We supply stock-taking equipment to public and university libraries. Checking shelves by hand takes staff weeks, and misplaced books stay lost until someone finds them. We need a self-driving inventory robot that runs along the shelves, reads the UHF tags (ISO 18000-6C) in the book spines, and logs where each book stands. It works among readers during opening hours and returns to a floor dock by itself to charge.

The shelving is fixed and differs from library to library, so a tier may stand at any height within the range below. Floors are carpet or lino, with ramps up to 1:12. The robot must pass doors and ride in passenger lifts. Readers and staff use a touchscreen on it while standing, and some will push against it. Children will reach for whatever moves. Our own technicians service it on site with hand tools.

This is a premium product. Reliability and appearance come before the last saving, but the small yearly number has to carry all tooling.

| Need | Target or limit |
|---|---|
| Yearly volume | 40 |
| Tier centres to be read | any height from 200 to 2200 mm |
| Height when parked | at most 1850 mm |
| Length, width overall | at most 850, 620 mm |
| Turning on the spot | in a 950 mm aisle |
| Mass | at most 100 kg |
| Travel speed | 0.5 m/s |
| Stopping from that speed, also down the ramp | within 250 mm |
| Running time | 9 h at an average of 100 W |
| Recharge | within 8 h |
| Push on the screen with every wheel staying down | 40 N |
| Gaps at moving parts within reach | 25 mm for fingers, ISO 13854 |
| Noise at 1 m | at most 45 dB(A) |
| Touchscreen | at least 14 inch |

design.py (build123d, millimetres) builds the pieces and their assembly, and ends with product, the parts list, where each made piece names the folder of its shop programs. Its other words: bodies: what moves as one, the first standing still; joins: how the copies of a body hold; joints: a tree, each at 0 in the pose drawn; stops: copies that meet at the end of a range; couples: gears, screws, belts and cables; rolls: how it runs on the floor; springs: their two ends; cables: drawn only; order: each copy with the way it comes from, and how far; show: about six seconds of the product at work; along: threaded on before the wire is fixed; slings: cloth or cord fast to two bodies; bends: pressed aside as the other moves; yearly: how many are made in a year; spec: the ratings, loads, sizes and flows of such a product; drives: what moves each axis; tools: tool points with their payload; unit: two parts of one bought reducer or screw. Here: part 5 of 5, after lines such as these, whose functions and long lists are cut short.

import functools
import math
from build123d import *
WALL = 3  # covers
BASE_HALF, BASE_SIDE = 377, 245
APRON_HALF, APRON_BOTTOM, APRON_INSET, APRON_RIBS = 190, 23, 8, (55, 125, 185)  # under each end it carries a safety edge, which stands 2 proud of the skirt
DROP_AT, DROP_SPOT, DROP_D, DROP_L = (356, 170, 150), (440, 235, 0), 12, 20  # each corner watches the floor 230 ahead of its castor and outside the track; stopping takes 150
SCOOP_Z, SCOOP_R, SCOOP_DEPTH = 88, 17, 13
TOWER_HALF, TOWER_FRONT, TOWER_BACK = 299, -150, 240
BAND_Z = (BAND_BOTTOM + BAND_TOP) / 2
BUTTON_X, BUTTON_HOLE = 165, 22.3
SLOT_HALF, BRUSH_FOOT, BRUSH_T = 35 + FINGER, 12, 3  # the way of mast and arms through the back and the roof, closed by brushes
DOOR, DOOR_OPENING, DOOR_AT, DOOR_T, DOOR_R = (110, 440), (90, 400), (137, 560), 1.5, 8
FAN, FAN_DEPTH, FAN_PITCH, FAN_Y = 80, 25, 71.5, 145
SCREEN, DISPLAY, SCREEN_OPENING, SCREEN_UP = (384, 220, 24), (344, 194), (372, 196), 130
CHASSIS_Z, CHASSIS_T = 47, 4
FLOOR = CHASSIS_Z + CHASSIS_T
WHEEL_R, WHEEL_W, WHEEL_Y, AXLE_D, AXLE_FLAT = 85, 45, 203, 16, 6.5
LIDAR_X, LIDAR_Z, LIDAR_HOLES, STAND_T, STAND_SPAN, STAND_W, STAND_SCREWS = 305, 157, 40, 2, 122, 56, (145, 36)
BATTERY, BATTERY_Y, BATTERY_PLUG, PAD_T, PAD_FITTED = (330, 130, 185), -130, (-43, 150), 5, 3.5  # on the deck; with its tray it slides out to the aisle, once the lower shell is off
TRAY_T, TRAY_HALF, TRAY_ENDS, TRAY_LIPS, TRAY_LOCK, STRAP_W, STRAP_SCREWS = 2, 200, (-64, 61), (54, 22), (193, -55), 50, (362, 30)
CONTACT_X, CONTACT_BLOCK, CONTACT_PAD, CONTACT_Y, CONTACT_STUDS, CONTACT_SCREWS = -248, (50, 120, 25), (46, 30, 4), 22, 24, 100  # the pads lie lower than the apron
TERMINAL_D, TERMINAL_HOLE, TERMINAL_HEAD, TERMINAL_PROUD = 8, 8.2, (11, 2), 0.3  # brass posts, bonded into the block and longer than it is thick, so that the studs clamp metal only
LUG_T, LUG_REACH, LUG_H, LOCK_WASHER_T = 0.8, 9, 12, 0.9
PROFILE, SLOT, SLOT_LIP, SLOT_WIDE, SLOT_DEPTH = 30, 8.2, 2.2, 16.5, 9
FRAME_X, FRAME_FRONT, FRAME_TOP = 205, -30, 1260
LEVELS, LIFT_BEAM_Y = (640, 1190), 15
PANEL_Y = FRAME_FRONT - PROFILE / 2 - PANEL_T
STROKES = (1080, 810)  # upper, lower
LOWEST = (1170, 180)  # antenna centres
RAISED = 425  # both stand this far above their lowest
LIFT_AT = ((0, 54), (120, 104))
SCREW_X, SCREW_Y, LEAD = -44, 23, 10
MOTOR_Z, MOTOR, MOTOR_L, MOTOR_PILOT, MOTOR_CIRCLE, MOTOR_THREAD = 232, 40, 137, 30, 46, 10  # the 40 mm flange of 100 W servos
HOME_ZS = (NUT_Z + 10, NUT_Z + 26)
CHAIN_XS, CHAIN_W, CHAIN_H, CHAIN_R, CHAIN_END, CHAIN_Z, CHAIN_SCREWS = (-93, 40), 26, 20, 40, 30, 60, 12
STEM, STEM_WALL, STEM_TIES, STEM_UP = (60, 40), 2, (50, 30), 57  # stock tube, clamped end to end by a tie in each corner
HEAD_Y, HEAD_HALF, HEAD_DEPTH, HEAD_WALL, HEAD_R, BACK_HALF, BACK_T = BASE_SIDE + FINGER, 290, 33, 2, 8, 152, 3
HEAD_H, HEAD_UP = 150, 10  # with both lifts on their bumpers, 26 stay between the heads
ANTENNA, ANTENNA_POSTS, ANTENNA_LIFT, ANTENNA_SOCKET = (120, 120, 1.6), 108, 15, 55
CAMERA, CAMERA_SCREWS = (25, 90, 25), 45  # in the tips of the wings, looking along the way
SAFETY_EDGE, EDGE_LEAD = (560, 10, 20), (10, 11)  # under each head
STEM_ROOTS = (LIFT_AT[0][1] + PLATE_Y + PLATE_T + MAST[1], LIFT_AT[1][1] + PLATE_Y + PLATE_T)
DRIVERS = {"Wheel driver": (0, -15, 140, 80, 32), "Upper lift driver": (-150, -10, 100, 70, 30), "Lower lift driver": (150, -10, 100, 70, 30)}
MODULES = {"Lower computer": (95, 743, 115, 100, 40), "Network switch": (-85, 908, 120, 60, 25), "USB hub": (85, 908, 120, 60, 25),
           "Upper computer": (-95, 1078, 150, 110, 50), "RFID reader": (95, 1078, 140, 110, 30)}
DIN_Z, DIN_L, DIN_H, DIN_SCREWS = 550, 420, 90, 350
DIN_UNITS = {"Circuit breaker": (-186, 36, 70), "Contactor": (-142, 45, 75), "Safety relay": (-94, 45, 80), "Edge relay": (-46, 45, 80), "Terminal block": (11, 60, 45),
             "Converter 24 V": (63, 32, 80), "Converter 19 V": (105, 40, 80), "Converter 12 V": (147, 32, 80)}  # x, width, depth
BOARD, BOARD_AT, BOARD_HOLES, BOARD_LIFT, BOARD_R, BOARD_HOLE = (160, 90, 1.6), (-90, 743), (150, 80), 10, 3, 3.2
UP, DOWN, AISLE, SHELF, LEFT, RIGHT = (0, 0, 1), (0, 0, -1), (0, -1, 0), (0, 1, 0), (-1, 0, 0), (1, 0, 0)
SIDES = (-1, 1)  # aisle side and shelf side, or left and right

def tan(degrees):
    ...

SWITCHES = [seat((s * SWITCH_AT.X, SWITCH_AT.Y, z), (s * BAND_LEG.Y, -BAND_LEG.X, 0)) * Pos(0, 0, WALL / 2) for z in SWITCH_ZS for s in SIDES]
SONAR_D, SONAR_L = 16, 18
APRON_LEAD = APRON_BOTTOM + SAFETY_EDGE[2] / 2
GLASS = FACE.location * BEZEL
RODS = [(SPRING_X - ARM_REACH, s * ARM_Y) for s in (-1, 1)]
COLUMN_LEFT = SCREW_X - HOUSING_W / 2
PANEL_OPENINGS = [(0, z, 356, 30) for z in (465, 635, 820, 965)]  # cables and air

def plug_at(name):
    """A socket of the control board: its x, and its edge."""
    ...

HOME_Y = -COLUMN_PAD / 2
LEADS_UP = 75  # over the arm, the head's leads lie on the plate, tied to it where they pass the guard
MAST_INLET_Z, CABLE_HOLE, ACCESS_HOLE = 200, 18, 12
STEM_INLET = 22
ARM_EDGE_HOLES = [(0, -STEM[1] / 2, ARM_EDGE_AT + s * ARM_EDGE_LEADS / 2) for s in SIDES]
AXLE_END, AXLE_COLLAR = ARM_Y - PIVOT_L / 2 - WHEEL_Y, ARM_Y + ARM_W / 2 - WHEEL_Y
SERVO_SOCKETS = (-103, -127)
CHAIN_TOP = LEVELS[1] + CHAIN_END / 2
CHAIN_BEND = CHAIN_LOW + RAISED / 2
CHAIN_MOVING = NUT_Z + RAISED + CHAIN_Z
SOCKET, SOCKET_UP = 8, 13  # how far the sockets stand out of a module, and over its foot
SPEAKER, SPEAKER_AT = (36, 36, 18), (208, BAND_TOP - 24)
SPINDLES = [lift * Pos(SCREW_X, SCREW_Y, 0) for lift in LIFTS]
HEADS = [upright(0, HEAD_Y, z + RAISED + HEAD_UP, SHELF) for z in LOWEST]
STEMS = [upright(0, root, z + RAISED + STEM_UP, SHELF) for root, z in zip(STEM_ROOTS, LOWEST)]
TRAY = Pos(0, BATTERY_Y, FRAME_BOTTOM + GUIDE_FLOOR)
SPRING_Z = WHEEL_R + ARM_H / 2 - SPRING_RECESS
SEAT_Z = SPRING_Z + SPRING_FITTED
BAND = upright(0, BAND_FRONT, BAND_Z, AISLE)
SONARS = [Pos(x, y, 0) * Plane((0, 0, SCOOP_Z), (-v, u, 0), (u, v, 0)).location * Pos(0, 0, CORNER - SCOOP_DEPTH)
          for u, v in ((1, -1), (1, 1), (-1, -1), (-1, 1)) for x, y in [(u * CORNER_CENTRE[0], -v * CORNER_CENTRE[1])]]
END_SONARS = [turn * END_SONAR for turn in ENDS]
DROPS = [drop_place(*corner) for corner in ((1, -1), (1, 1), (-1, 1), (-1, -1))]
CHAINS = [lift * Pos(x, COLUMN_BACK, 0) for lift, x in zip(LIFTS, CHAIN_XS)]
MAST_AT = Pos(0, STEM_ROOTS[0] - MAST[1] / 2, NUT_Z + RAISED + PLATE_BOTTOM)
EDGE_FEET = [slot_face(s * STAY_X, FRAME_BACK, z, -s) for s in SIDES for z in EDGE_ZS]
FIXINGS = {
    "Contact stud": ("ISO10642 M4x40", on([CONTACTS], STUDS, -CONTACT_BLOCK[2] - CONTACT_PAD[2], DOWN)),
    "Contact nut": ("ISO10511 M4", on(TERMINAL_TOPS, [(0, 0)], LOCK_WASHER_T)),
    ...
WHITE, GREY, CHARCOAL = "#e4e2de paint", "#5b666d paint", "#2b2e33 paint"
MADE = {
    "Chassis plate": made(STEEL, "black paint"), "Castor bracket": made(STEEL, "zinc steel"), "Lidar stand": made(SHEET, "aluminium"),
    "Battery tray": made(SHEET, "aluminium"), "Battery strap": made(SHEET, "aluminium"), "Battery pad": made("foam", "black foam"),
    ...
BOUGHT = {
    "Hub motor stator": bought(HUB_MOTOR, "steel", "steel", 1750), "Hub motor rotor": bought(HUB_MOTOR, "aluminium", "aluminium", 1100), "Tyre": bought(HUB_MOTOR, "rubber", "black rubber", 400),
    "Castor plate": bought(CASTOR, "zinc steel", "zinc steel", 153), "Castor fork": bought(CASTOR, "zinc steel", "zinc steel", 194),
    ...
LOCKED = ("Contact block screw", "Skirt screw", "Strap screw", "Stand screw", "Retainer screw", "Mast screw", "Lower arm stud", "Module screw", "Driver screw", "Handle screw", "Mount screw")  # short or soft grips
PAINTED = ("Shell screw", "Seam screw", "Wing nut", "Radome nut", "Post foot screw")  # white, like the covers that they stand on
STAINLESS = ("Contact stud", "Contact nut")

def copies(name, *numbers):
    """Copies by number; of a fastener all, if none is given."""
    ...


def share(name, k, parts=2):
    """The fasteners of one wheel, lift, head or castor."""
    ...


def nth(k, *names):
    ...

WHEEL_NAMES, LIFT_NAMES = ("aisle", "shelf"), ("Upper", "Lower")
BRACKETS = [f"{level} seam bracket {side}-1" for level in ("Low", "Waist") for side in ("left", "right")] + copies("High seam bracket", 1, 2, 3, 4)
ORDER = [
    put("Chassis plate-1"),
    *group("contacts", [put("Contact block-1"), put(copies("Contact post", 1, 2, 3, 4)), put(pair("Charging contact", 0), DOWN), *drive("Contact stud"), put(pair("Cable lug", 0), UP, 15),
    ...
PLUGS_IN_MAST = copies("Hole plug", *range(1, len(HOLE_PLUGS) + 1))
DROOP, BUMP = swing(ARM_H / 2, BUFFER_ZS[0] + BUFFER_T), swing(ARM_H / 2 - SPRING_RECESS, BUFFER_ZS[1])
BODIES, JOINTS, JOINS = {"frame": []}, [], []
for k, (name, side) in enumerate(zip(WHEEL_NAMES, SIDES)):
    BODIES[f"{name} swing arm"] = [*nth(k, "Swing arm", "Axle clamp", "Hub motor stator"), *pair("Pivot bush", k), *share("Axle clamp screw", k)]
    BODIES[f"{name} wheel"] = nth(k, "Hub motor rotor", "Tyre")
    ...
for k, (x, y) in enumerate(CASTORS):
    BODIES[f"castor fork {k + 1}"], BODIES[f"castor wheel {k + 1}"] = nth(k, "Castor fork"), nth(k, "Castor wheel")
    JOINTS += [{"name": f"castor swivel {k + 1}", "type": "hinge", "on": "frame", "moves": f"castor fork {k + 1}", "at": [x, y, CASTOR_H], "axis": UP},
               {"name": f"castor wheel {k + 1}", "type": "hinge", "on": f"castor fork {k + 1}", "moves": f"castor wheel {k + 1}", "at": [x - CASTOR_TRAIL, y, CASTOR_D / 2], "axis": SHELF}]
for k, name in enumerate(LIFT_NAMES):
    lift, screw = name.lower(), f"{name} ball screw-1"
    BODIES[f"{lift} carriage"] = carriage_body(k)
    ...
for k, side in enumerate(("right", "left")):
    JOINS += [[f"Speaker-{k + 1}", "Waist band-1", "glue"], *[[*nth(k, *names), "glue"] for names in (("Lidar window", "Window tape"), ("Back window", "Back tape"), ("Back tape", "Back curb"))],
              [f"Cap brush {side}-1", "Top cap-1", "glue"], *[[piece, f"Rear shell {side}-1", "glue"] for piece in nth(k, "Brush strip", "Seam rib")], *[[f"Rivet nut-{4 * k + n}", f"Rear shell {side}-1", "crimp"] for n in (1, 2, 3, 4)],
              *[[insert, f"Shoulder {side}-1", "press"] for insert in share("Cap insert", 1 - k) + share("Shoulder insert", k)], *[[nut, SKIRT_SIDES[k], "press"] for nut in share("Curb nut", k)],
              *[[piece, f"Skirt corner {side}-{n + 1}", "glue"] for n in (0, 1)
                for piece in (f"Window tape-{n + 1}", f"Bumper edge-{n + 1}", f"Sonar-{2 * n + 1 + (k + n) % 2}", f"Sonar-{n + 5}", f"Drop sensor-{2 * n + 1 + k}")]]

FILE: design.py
JOINS += [["Side window-1", "Side tape-1", "glue"], ["Side tape-1", "Window curb-1", "glue"], ["Arm edge-1", "Upper arm-1", "glue"], *[[plug, "Mast-1", "snap"] for plug in PLUGS_IN_MAST],
          *[[post, "Contact block-1", "glue"] for post in copies("Contact post", 1, 2, 3, 4)],
          ["Battery pad-1", "Battery strap-1", "glue"], ["Battery pad-2", "Battery tray-1", "glue"], ["Mast plug-1", "Mast-1", "press"], ["Waist band-1", "Upper shell-1", "glue"],
          ["Round panel-1", "Waist band-1", "glue"], ["Shell hoop-1", "Lower shell-1", "glue"], ["Battery gauge-1", "Waist band-1", "snap"], *[[f"{name}-1", "DIN rail-1", "snap"] for name in DIN_UNITS],
          *[[nut, piece, "press"] for name, piece in (("Module nut", "Electrics panel-1"), ("Board standoff", "Electrics panel-1"), ("Strap nut", "Battery tray-1"), ("Deck nut", "Deck-1"),
                                                      ("Mount nut", "Screen bracket-1")) for nut in copies(name)],
          *[[insert, bracket, "press"] for k, bracket in enumerate(BRACKETS) for insert in nth(k, "Shell insert", "Seam insert")],
          *[[*nth(k, insert, "Slot bracket"), "press"] for k in range(len(EDGE_FEET)) for insert in ("Slot insert", "Guard insert")],
          *[join for n in range(1, 5) for join in ([f"Screen boss-{n}", "Screen surround-1", "glue"], [f"Boss insert-{n}", f"Screen boss-{n}", "press"])]]

# ---- Cables
SOCKET_Y, TERMINAL_Y, PLUG_Y = PANEL_Y - SOCKET_UP, PANEL_Y - 20, PANEL_Y - BOARD_LIFT - BOARD[2] - 3.5
PLUG_DEPTH, PLUG_ROOM, BEND = 5, 35, 3.5
FRONT_LANE, UNDER_SCAN = -105, 135  # before the units on the panel; below the lidars' plane


def lead(d, finish, *corners):
    """Straight runs, bent at each corner to 3.5 diameters. A name among the corners is the body that carries those after it."""
    points, body = [], "frame"
    for corner in corners:
        if isinstance(corner, str):
            body = corner
        elif not points or (Vector(corner) - points[-1][1]).length > 0.1:
            points.append((body, Vector(corner)))
    ways = [(b - a).normalized() for (_, a), (_, b) in zip(points, points[1:])]
    through = [(*points[0], ways[0])]
    for (body, corner), a, b in zip(points[1:], ways, ways[1:]):
        back = BEND * d * tan(a.get_angle(b) / 2)
        through += [(body, corner - a * back, a), (body, corner + b * back, b)] if back > 0.5 else [(body, corner, b)]
    through.append((*points[-1], ways[-1]))
    return {"d": d, "finish": finish, "through": [[body, [round(v, 1) for v in at], [round(v, 3) for v in way]] for body, at, way in through]}


def port(name, x=0, side=-1):
    """A socket or terminal on the lower (-1) or upper (1) edge of a unit, and the corner before the panel's next opening."""
    if name in MODULES:
        at = (MODULES[name][0] + x, SOCKET_Y, MODULES[name][1] + side * (MODULES[name][3] / 2 + SOCKET))
    elif name in DIN_UNITS:
        at = (DIN_UNITS[name][0] + x, TERMINAL_Y, DIN_Z + side * DIN_H / 2)
    else:
        x, side = plug_at(name)
        at = (BOARD_AT[0] + x, PLUG_Y, BOARD_AT[1] + side * (BOARD[1] / 2 - PLUG_DEPTH))
    return [at, (*at[:2], min((z for _, z, _, _ in PANEL_OPENINGS if side * (z - at[2]) > 0), key=lambda z: abs(z - at[2])))]


def to_driver(name, x, d, z):
    """Down from that height, and straight into a driver's socket."""
    x, y = DRIVERS[name][0] + x, DRIVERS[name][1] - DRIVERS[name][3] / 2 - SOCKET
    return [(x, y - PLUG_ROOM - BEND * d, z), (x, y - PLUG_ROOM - BEND * d, FLOOR + SOCKET_UP), (x, y, FLOOR + SOCKET_UP)]


def via(y, corners):
    """On from a port to the lane at that depth."""
    return [*corners, (corners[-1][0], y, corners[-1][2])]


def link(d, finish, start, end, y=None):
    """From port to port: straight across, or along a lane before or behind the panel."""
    return lead(d, finish, *(start if y is None else via(y, start)), *(end if y is None else via(y, end))[::-1])


def up_to(y, corners, *way):
    """From something in the base or the head, along that way, into a lane and to its port."""
    x, _, z = corners[-1]
    return [*way, (x, y, z), *corners[::-1]]


def riser(d, finish, y, corners, *way):
    """From something in the base, along that way, then up through the deck and behind the panel."""
    return lead(d, finish, *up_to(y, corners, *way, (corners[-1][0], y, way[-1][2])))


def dropper(d, finish, corners, z, name, x):
    """From a lane behind the panel, down to that height and across to a driver."""
    return lead(d, finish, *corners, (*corners[-1][:2], z), *to_driver(name, x, d, z))


def head_leads(k):
    """Two camera leads, the safety edge's lead and the coax: through the drag chain and the arm to the head. On the upper lift, the arm's edge lies in series before the head's."""
    x, y, _ = CHAINS[k].position + (0, CHAIN_H / 2 + 1, 0)
    body, arm_z, far, middle = f"{LIFT_NAMES[k].lower()} carriage", STEMS[k].position.Z, y + 2 * CHAIN_R - 2, HEADS[k].position.Z
    inlet_y, on_plate, leads = (MAST_AT.position.Y, STEM_ROOTS[1] + STEM_INLET)[k], STEM_ROOTS[1] + 2.5, []
    for s, d, finish, start in ((-3, 3.5, DATA, via(-12, port("USB hub", 40 * k - 30))), (3, 3.5, DATA, via(-6, port("USB hub", 40 * k - 10))),
                                (-1, 3, SIGNAL, via(-18, port("Edge relay", 10 * k - 15, 1))), (1, 3, COAX, via(-24, port("RFID reader", 20 * k)))):
        lane, over, u, v = x + 2.5 * s, CHAIN_TOP + 35 + 2 * s, 1.5 * s, 1.5 if abs(s) > 1 else -2
        loop = [(lane, y + CHAIN_R - 1 - (CHAIN_R - 1) * math.cos(a) / math.cos(math.pi / 8), CHAIN_BEND - (CHAIN_R - 1) * math.sin(a) / math.cos(math.pi / 8)) for a in [math.pi * n / 8 for n in (1, 3, 5, 7)]]
        inlet_z, crest = MAST_AT.position.Z + MAST_INLET_Z + u, CHAIN_MOVING + 35 + 2 * s
        into_arm = ([(lane, far, CHAIN_MOVING + 15), (lane, inlet_y + v, inlet_z), (u, inlet_y + v, inlet_z)] if k == 0 else
                    [(lane, far, crest), (105 - 2 * s, far, crest), *[(a, on_plate, arm_z + LEADS_UP - 2 * s) for a in (105 - 2 * s, SLOT_HALF - 12)], (u, inlet_y + v, arm_z + LEADS_UP - 2 * s)])
        if abs(s) > 1:
            out = [(u, HEAD_Y + 12, arm_z + v), *[(math.copysign(a, s), HEAD_Y + b, z) for a, b, z in ((40, 12, arm_z + v), (85, HEAD_DEPTH / 2, middle), (HEAD_HALF - CAMERA[2], HEAD_DEPTH / 2, middle))]]
        elif finish == COAX:
            out = [(u, HEAD_Y - 30, arm_z + v), (0, HEAD_Y + BACK_T + ANTENNA_LIFT - 10, arm_z - STEM_UP + ANTENNA_SOCKET)]
        else:
            out = [(u, HEAD_Y - 40, arm_z + v), (2 - EDGE_LEAD[0], HEAD_Y + EDGE_LEAD[1], arm_z + v), (-EDGE_LEAD[0], HEAD_Y + EDGE_LEAD[1], middle - HEAD_H / 2)]
            if k == 0:
                first, second = [(STEMS[0] * Pos(hole)).position for hole in ARM_EDGE_HOLES]
                leads.append(lead(d, finish, body, second, (second.X, second.Y, arm_z + v), *out[1:]))
                out = [(first.X, first.Y, arm_z + v), first]
        leads.append(lead(d, finish, *start, (lane, start[-1][1], LEVELS[1]), (lane, start[-1][1], over), (lane, y, over), *loop, body, (lane, far, CHAIN_MOVING - CHAIN_END), *into_arm,
                          (u, inlet_y + v, arm_z + v), *out))
    return leads


def servo_leads(k):
    """Winding and brake, then encoder; those of the lower lift pass between the columns."""
    x, y, _ = SPINDLES[k].position + (-MOTOR / 2 - SOCKET, 0, 0)
    leads = []
    for d, finish, z, socket in ((5, POWER, MOTOR_Z + SERVO_SOCKETS[0], 0), (4, DATA, MOTOR_Z + SERVO_SOCKETS[1], -20 * SIDES[k])):
        end = to_driver(f"{LIFT_NAMES[k]} lift driver", socket, d, z)
        leads.append(lead(d, finish, (x, y, z), *([(x - 20, y, z), (x - 20, 45, z), (end[0][0], -30, z)] if k else [(end[0][0], y, z)]), *end))
    return leads


def base_leads(k):
    """Lidar, three sonars, two drop sensors and the bumper edge of one end; they stay under the scan until they are behind the lidar."""
    s, inner = SIDES[1 - k], 245
    leads = [riser(d, finish, y, corners, (s * (LIDAR_X - 25), y, LIDAR_Z + 14 + 2 * s))
             for d, finish, y, corners in ((4, DATA, -8, port("Network switch", 10 * s - 40)), (3, POWER, -15, port("Converter 12 V", 6 * s - 3)))]
    for n in (2 * k, 2 * k + 1):
        tail, y = (SONARS[n] * Pos(0, 0, 3 - SONAR_L)).position + (0, 0, SONAR_D / 2), (-32, -26)[n % 2]
        leads.append(riser(3, SIGNAL, y, port(f"sonar {4 - n}"), tail, (tail.X, tail.Y, UNDER_SCAN + 5 * n), (s * inner, y, UNDER_SCAN + 5 * n)))
        tail, bend = [(DROPS[n] * Pos(0, 0, -DROP_L - away)).position for away in (0, 16)]
        leads.append(riser(3, SIGNAL, y + 3, port(f"drop {n + 1}"), tail, bend, (s * inner, y + 3, bend.Z)))
    tail, foot = (END_SONARS[k] * Pos(0, 0, -SONAR_L)).position, (s * (BASE_HALF - APRON_INSET - 0.5), 0, APRON_LEAD)
    leads.append(riser(3, SIGNAL, -21, port(f"sonar {k + 5}"), tail, (s * (LIDAR_X + 25), 0, SCOOP_Z), (s * inner, -21, UNDER_SCAN - 10)))
    leads.append(riser(3, SIGNAL, -12, port("Edge relay", 10 * s + 5), foot, (s * LIDAR_X, 0, APRON_LEAD), (s * LIDAR_X, 0, SCOOP_Z - 10), (s * inner, -12, UNDER_SCAN - 15)))
    return leads


def back_lead(start, y, corners):
    """From a fan in the back, forward past the lifts."""
    x = math.copysign(FRAME_X - PROFILE / 2 - 8, start[0])
    return lead(3, SIGNAL, *up_to(y, corners, start, (x, start[1] - FAN_DEPTH, start[2]), (x, y, start[2]), (x, y, corners[-1][2])))


def band_lead(d, y, corners, place, deep, straight=14):
    """From the back of something in the waist band to the level of its port, then across before the units."""
    start, bend = [(place * Pos(0, 0, -deep - away)).position for away in (0, straight)]
    return lead(d, SIGNAL, *up_to(y, corners, start, bend, (bend.X, bend.Y, corners[-1][2])))


def screen_lead(d, finish, x, y, corners):
    socket, bend = [(GLASS * Pos(x, -85, -SCREEN[2] - away)).position for away in (0, PLUG_ROOM + BEND * d)]
    return lead(d, finish, *up_to(y, corners, socket, bend, (x, y, FRAME_TOP)))


POWER, DATA, SIGNAL, COAX = "#c03020 plastic", "black rubber", "grey plastic", "#b8763a plastic"
PLUG_AT = (TRAY * Pos(-BATTERY[0] / 2 - 18, BATTERY_PLUG[0], TRAY_T + BATTERY_PLUG[1])).position
# Rails
#   25.6 V (20 to 29.2), 40 A: battery (60 A fuse), circuit breaker, terminal block. The main switch works its main relay, which drops out at 23 V and so leaves a reserve for the brake release
#   25.6 V dock, 10 A: charging contacts, dock relay, battery. The contacts are dead until the control board measures the dock's voltage on them and closes the relay;
#     a diode from the contacts wakes the 24 V converter, and with it the board, when the robot is flat
#   25.6 V drives, 20 A slow fuse, 35 A for seconds: terminal block, contactor, then the wheel driver (2.5 mm2) and both lift drivers (1.5 mm2); every other load has a fuse of 7.5 A or less
#   25.6 V brake release, 3 A: from ahead of the main relay, through the two release buttons, to the drivers
#   24 V regulated, 2.5 A: converter to safety relay, edge relay, contactor coil, four brakes, and the control board with its fans, home sensors and the dock relay's coil (52 W)
#   19 V, 6 A: converter to both computers (35 W).  12 V, 5 A: converter to reader, lidars, network switch, USB hub and touchscreen (41 W).  5 V, 1 A: on the control board, for its sensors
# Loads and inputs
#   hub motors with Hall sensors, encoders and brakes: wheel driver, one lead each through the hollow axle
#   lift servos: their drivers, one lead for the winding and the brake, one for the encoder
#   stop button (2 NC) and reset button: safety relay. Its instant contacts open the drivers' enable, so that they brake at once; 0.5 s later it drops the contactor
#     and the brakes' supply, which closes all four brakes. Enable, brake supply and brake release run to the wheel driver, and on to the lift drivers beside CAN
#   safety edges of the heads and the upper arm, and both bumper edges: edge relay, which has a lead to each driver's limit inputs. A pressed edge bars that direction only: the drive stops,
#     backs off 50 and waits. The upper edges also bar the lower lift's way up
#   release buttons: terminal block. While one is held, the wheels' or the lifts' brakes are open and the windings damp them, whether the robot is stopped, switched off or flat
#   home sensors, drop sensors, sonars, fans, the safety relay's state, the dock relay's coil, and the voltages of contacts and battery: control board.  Battery gauge: terminal block
#   CAN: battery (charge, current, cell voltages and temperature), control board, lower computer, wheel driver, lift drivers
#   lidars, reader and both computers: network switch.  Depth cameras: powered USB hub.  Antennas: reader, by 50 ohm coax.  Touchscreen (video and touch) and speakers: upper computer
# Plugs at the control board, one kind for each pin-out
#   Micro-Fit 3.0: 24 V inlet (2 pins), home sensors and the safety relay's state (3).  JST PH: CAN (3).  JST XH: fans (2), sonars and drop sensors (3), dock (4)
CABLES = [
    lead(9, POWER, PLUG_AT, PLUG_AT - (40, 0, 0), (PLUG_AT.X - 40, -140, PANEL_OPENINGS[1][1]), *port("Circuit breaker", 0, 1)[::-1]),
    lead(3, SIGNAL, *up_to(FRONT_LANE - 15, port("battery"), PLUG_AT + (0, 0, 12), PLUG_AT + (-20, 0, 12), (PLUG_AT.X - 20, -140, PANEL_OPENINGS[1][1] - 30))),
    link(3, SIGNAL, port("dock"), port("Terminal block", -11, 1), -90),
    link(9, POWER, port("Circuit breaker"), port("Terminal block", -24)),
    link(9, POWER, port("Terminal block", -20, 1), port("Contactor", -12, 1)),
    dropper(7, POWER, via(-16, port("Contactor")), 185, "Wheel driver", -20),
    dropper(6, POWER, via(-16, port("Contactor", -15)), 160, "Upper lift driver", -20),
    dropper(6, POWER, via(-16, port("Contactor", 15)), 194, "Lower lift driver", 20),
    *[riser(4, finish, y, port("Terminal block", -7 + 6 * s), (x, s * CONTACT_Y, CHASSIS_Z + TERMINAL_PROUD + TERMINAL_HEAD[1] + LUG_H), (x, s * CONTACT_Y, 117 + 3 * s), (x + 70, y, 117 + 3 * s))
      for s, finish, y in ((-1, DATA, -30), (1, POWER, -24)) for x in [CONTACT_X + CONTACT_STUDS / 2 - LUG_REACH]],
    link(4, POWER, port("Terminal block", 24), port("Converter 24 V", 4)),
    link(4, POWER, port("Terminal block", 16), port("Converter 19 V"), -100),
    link(4, POWER, port("Terminal block", 8), port("Converter 12 V", 12), -108),
    link(4, POWER, port("Converter 24 V", -8, 1), port("24 V"), -115),
    link(3, POWER, port("Converter 24 V", 8, 1), port("Safety relay", 5, 1), -30),
    link(3, POWER, port("Safety relay", 15, 1), port("Edge relay", 15, 1), -36),
    lead(4, POWER, port("Converter 19 V", -10, 1)[0], port("Lower computer", 0)[0]),
    link(4, POWER, port("Converter 19 V", 10, 1), port("Upper computer", 60), -30),
    link(3, POWER, port("Converter 12 V", -12, 1), port("Network switch", 50), -21),
    link(3, POWER, port("Converter 12 V", -4, 1), port("USB hub", 50), -27),
    link(3, POWER, port("Converter 12 V", 4, 1), port("RFID reader", 60), -33),
    screen_lead(3, POWER, 110, -9, port("Converter 12 V", 12, 1)),
    *[lead(6, DATA, f"{name} swing arm", (0, s * (WHEEL_Y + AXLE_END), WHEEL_R), (0, s * 122, WHEEL_R), "frame", (0, s * 122, z), *way, *to_driver("Wheel driver", socket, 6, z))
      for name, s, z, way, socket in zip(WHEEL_NAMES, SIDES, (145, 160), ([], [(34, 84, 160), (34, 30, 160)]), (-60, 20))],
    *servo_leads(0), *servo_leads(1),
    link(3, SIGNAL, port("Lower computer", -40), port("CAN"), -92),
    dropper(3, SIGNAL, via(-36, port("Lower computer", -20)), 112, "Wheel driver", -4),
    dropper(4, SIGNAL, via(-36, port("Safety relay", 10)), 176, "Wheel driver", 56),
    dropper(4, SIGNAL, via(-38, port("Terminal block", 0)), 168, "Wheel driver", 64),
    *[dropper(3, SIGNAL, via(-40, port("Edge relay", x)), z, name, socket) for name, x, z, socket in zip(DRIVERS, (2, -18, 9), (120, 130, 150), (4, -40, 40))],
    *[lead(4, SIGNAL, *to_driver("Wheel driver", 40 * s, 4, 96)[::-1], *to_driver(f"{name} lift driver", -40 * s, 4, 96)) for name, s in zip(LIFT_NAMES, SIDES)],
    link(3, SIGNAL, port("Safety relay", -16), port("Contactor", 7)),
    lead(3, SIGNAL, port("Safety relay", -11, 1)[0], port("stop")[0]),
    band_lead(4, FRONT_LANE + 9, port("Safety relay", -17, 1), BAND * Pos(BUTTON_X, 0, 0), 44),
    band_lead(3, FRONT_LANE, port("Terminal block", -5, 1), SWITCHES[0], 32),
    band_lead(3, FRONT_LANE, port("Safety relay", -3, 1), SWITCHES[1], 32),
    *[band_lead(3, FRONT_LANE - 10, port("Terminal block", 18 + 5 * s, 1), place, 32, 19) for s, place in zip(SIDES, SWITCHES[2:])],
    band_lead(3, FRONT_LANE - 5, port("Terminal block", 8, 1), BAND * Pos(-BUTTON_X, 0, 0), 18),
    *[back_lead((-s * (DOOR_AT[0] + FAN / 2 - 2), TOWER_BACK - FAN_DEPTH + 0.5, DOOR_AT[1] - s * FAN_Y + 20), -4, port(f"fan {k + 1}")) for k, s in enumerate(SIDES)],
    *[lead(3, SIGNAL, *up_to(-10, port(f"home {k + 1}"), at, (at[0], -10, at[2]))) for k, (x, y) in enumerate(LIFT_AT) for at in [(x + COLUMN_LEFT - 4, y + HOME_Y - 6, sum(HOME_ZS) / 2)]],
    *base_leads(0), *base_leads(1),
    *[band_lead(2.5, FRONT_LANE + 5, port("Upper computer", 20 * s - 20), BAND * Pos(s * SPEAKER_AT[0], SPEAKER_AT[1] - BAND_Z, 0), WALL + SPEAKER[2]) for s in SIDES],
    link(4, DATA, port("Network switch", 30), port("Lower computer", 20), -28),
    link(4, DATA, port("Network switch", -10), port("Upper computer", 40), -22),
    link(4, DATA, port("Network switch", 10), port("RFID reader", -60), -16),
    link(4, DATA, port("USB hub", -50), port("Lower computer", 40), -22),
    screen_lead(5, DATA, -150, -20, port("Upper computer", -60)),
    screen_lead(4, DATA, -130, -28, port("Upper computer", -20)),
    *head_leads(0), *head_leads(1),
]


def parting(k, name):
    """What pushes the bristles on the right (0) or the left (1) aside: an arm, and so the two studs inside it on that side."""
    return [f"{name} arm-1", *share(f"{name} arm stud", k)]


product = {
    "name": "Library inventory robot",
    "yearly": 40,
    "pieces": {**{name: {"folder": name.lower().replace(" ", "_"), **entry} for name, entry in MADE.items()}, **BOUGHT,
               **{name: {"bought": entry[0] + " thread lock" * (name in LOCKED), **({"finish": WHITE} if name in PAINTED else {}),
                         **({"material": "stainless steel", "finish": "stainless steel"} if name in STAINLESS else {})} for name, entry in FIXINGS.items()}},
    "bodies": BODIES,
    "joins": JOINS,
    "joints": JOINTS,
    "stops": [{"joint": f"{name} suspension", "at": at, "between": [f"Swing arm-{k + 1}", f"Arm buffer-{k + n}"]} for k, name in enumerate(WHEEL_NAMES) for at, n in ((DROOP, 1), (-BUMP, 3))],
    "springs": [{"copy": f"Wheel spring-{k + 1}", "from": [f"{name} swing arm", [*RODS[k], SPRING_Z]], "to": ["frame", [*RODS[k], SEAT_Z]]} for k, name in enumerate(WHEEL_NAMES)],
    "couples": [{"follows": f"{name.lower()} spindle", "drive": f"{name.lower()} lift", "ratio": -360 / LEAD, "between": [f"{name} ball screw-1", f"{name} ball nut-1"], "unit": True} for name in LIFT_NAMES],
    "slings": [[f"Drag chain-{k + 1}", "frame", f"{name.lower()} carriage"] for k, name in enumerate(LIFT_NAMES)],
    "bends": [[brush, copy] for k, side in enumerate(("right", "left"))
              for brush, parted in ((f"Brush strip-{k + 1}", parting(k, "Upper") + parting(k, "Lower")), (f"Cap brush {side}-1", [*parting(k, "Upper"), "Arm edge-1"])) for copy in parted],
    "rolls": {"along": RIGHT, "wheels": [[f"{name} wheel", f"Tyre-{k + 1}"] for k, name in enumerate(WHEEL_NAMES)] + [[f"castor wheel {n}", f"Castor wheel-{n}"] for n in (1, 2, 3, 4)]},
    # The controller limits the wheels to 1 m/s2 and each lift to 70 N over its weight, and keeps 50 between the heads. The wheels' brakes hold on 1:12, and it rolls by hand while their release button is held
    "drives": [{"joint": f"{name} wheel", "by": nth(k, "Hub motor stator", "Hub motor rotor"), "rated": 4, "peak": 12, "speed": round(math.degrees(500 / WHEEL_R)), "brake": True}
               for k, name in enumerate(WHEEL_NAMES)]
    + [{"joint": f"{name.lower()} lift", "by": nth(k, "Lift servo stator", "Lift servo rotor"), "rated": 180, "peak": 360, "speed": 100, "brake": True} for k, name in enumerate(LIFT_NAMES)],
    "tools": [{"on": f"Radome-{k + 1}", "at": [0, HEAD_Y + HEAD_DEPTH, z + RAISED], "payload_kg": 1.5} for k, z in enumerate(LOWEST)],  # with its head, 3 kg on each lift
    "cables": CABLES,
    "order": ORDER,
    "show": [{"move": {"upper lift": -RAISED, "lower lift": -RAISED}, "seconds": 1.2}, {"move": {"roll": 500}, "seconds": 1.5, "steady": True},
             {"move": {"upper lift": STROKES[0] - RAISED, "lower lift": STROKES[1] - RAISED}, "seconds": 1.8}, {"move": {"roll": 0}, "seconds": 1.5, "steady": True},
             {"move": {"upper lift": 0, "lower lift": 0}, "seconds": 1}],
    "spec": {"grams": 75000, "size": [2 * BASE_HALF, None, 1680], "volts": 25.6, "watts": 100, "run_hours": 9},
}
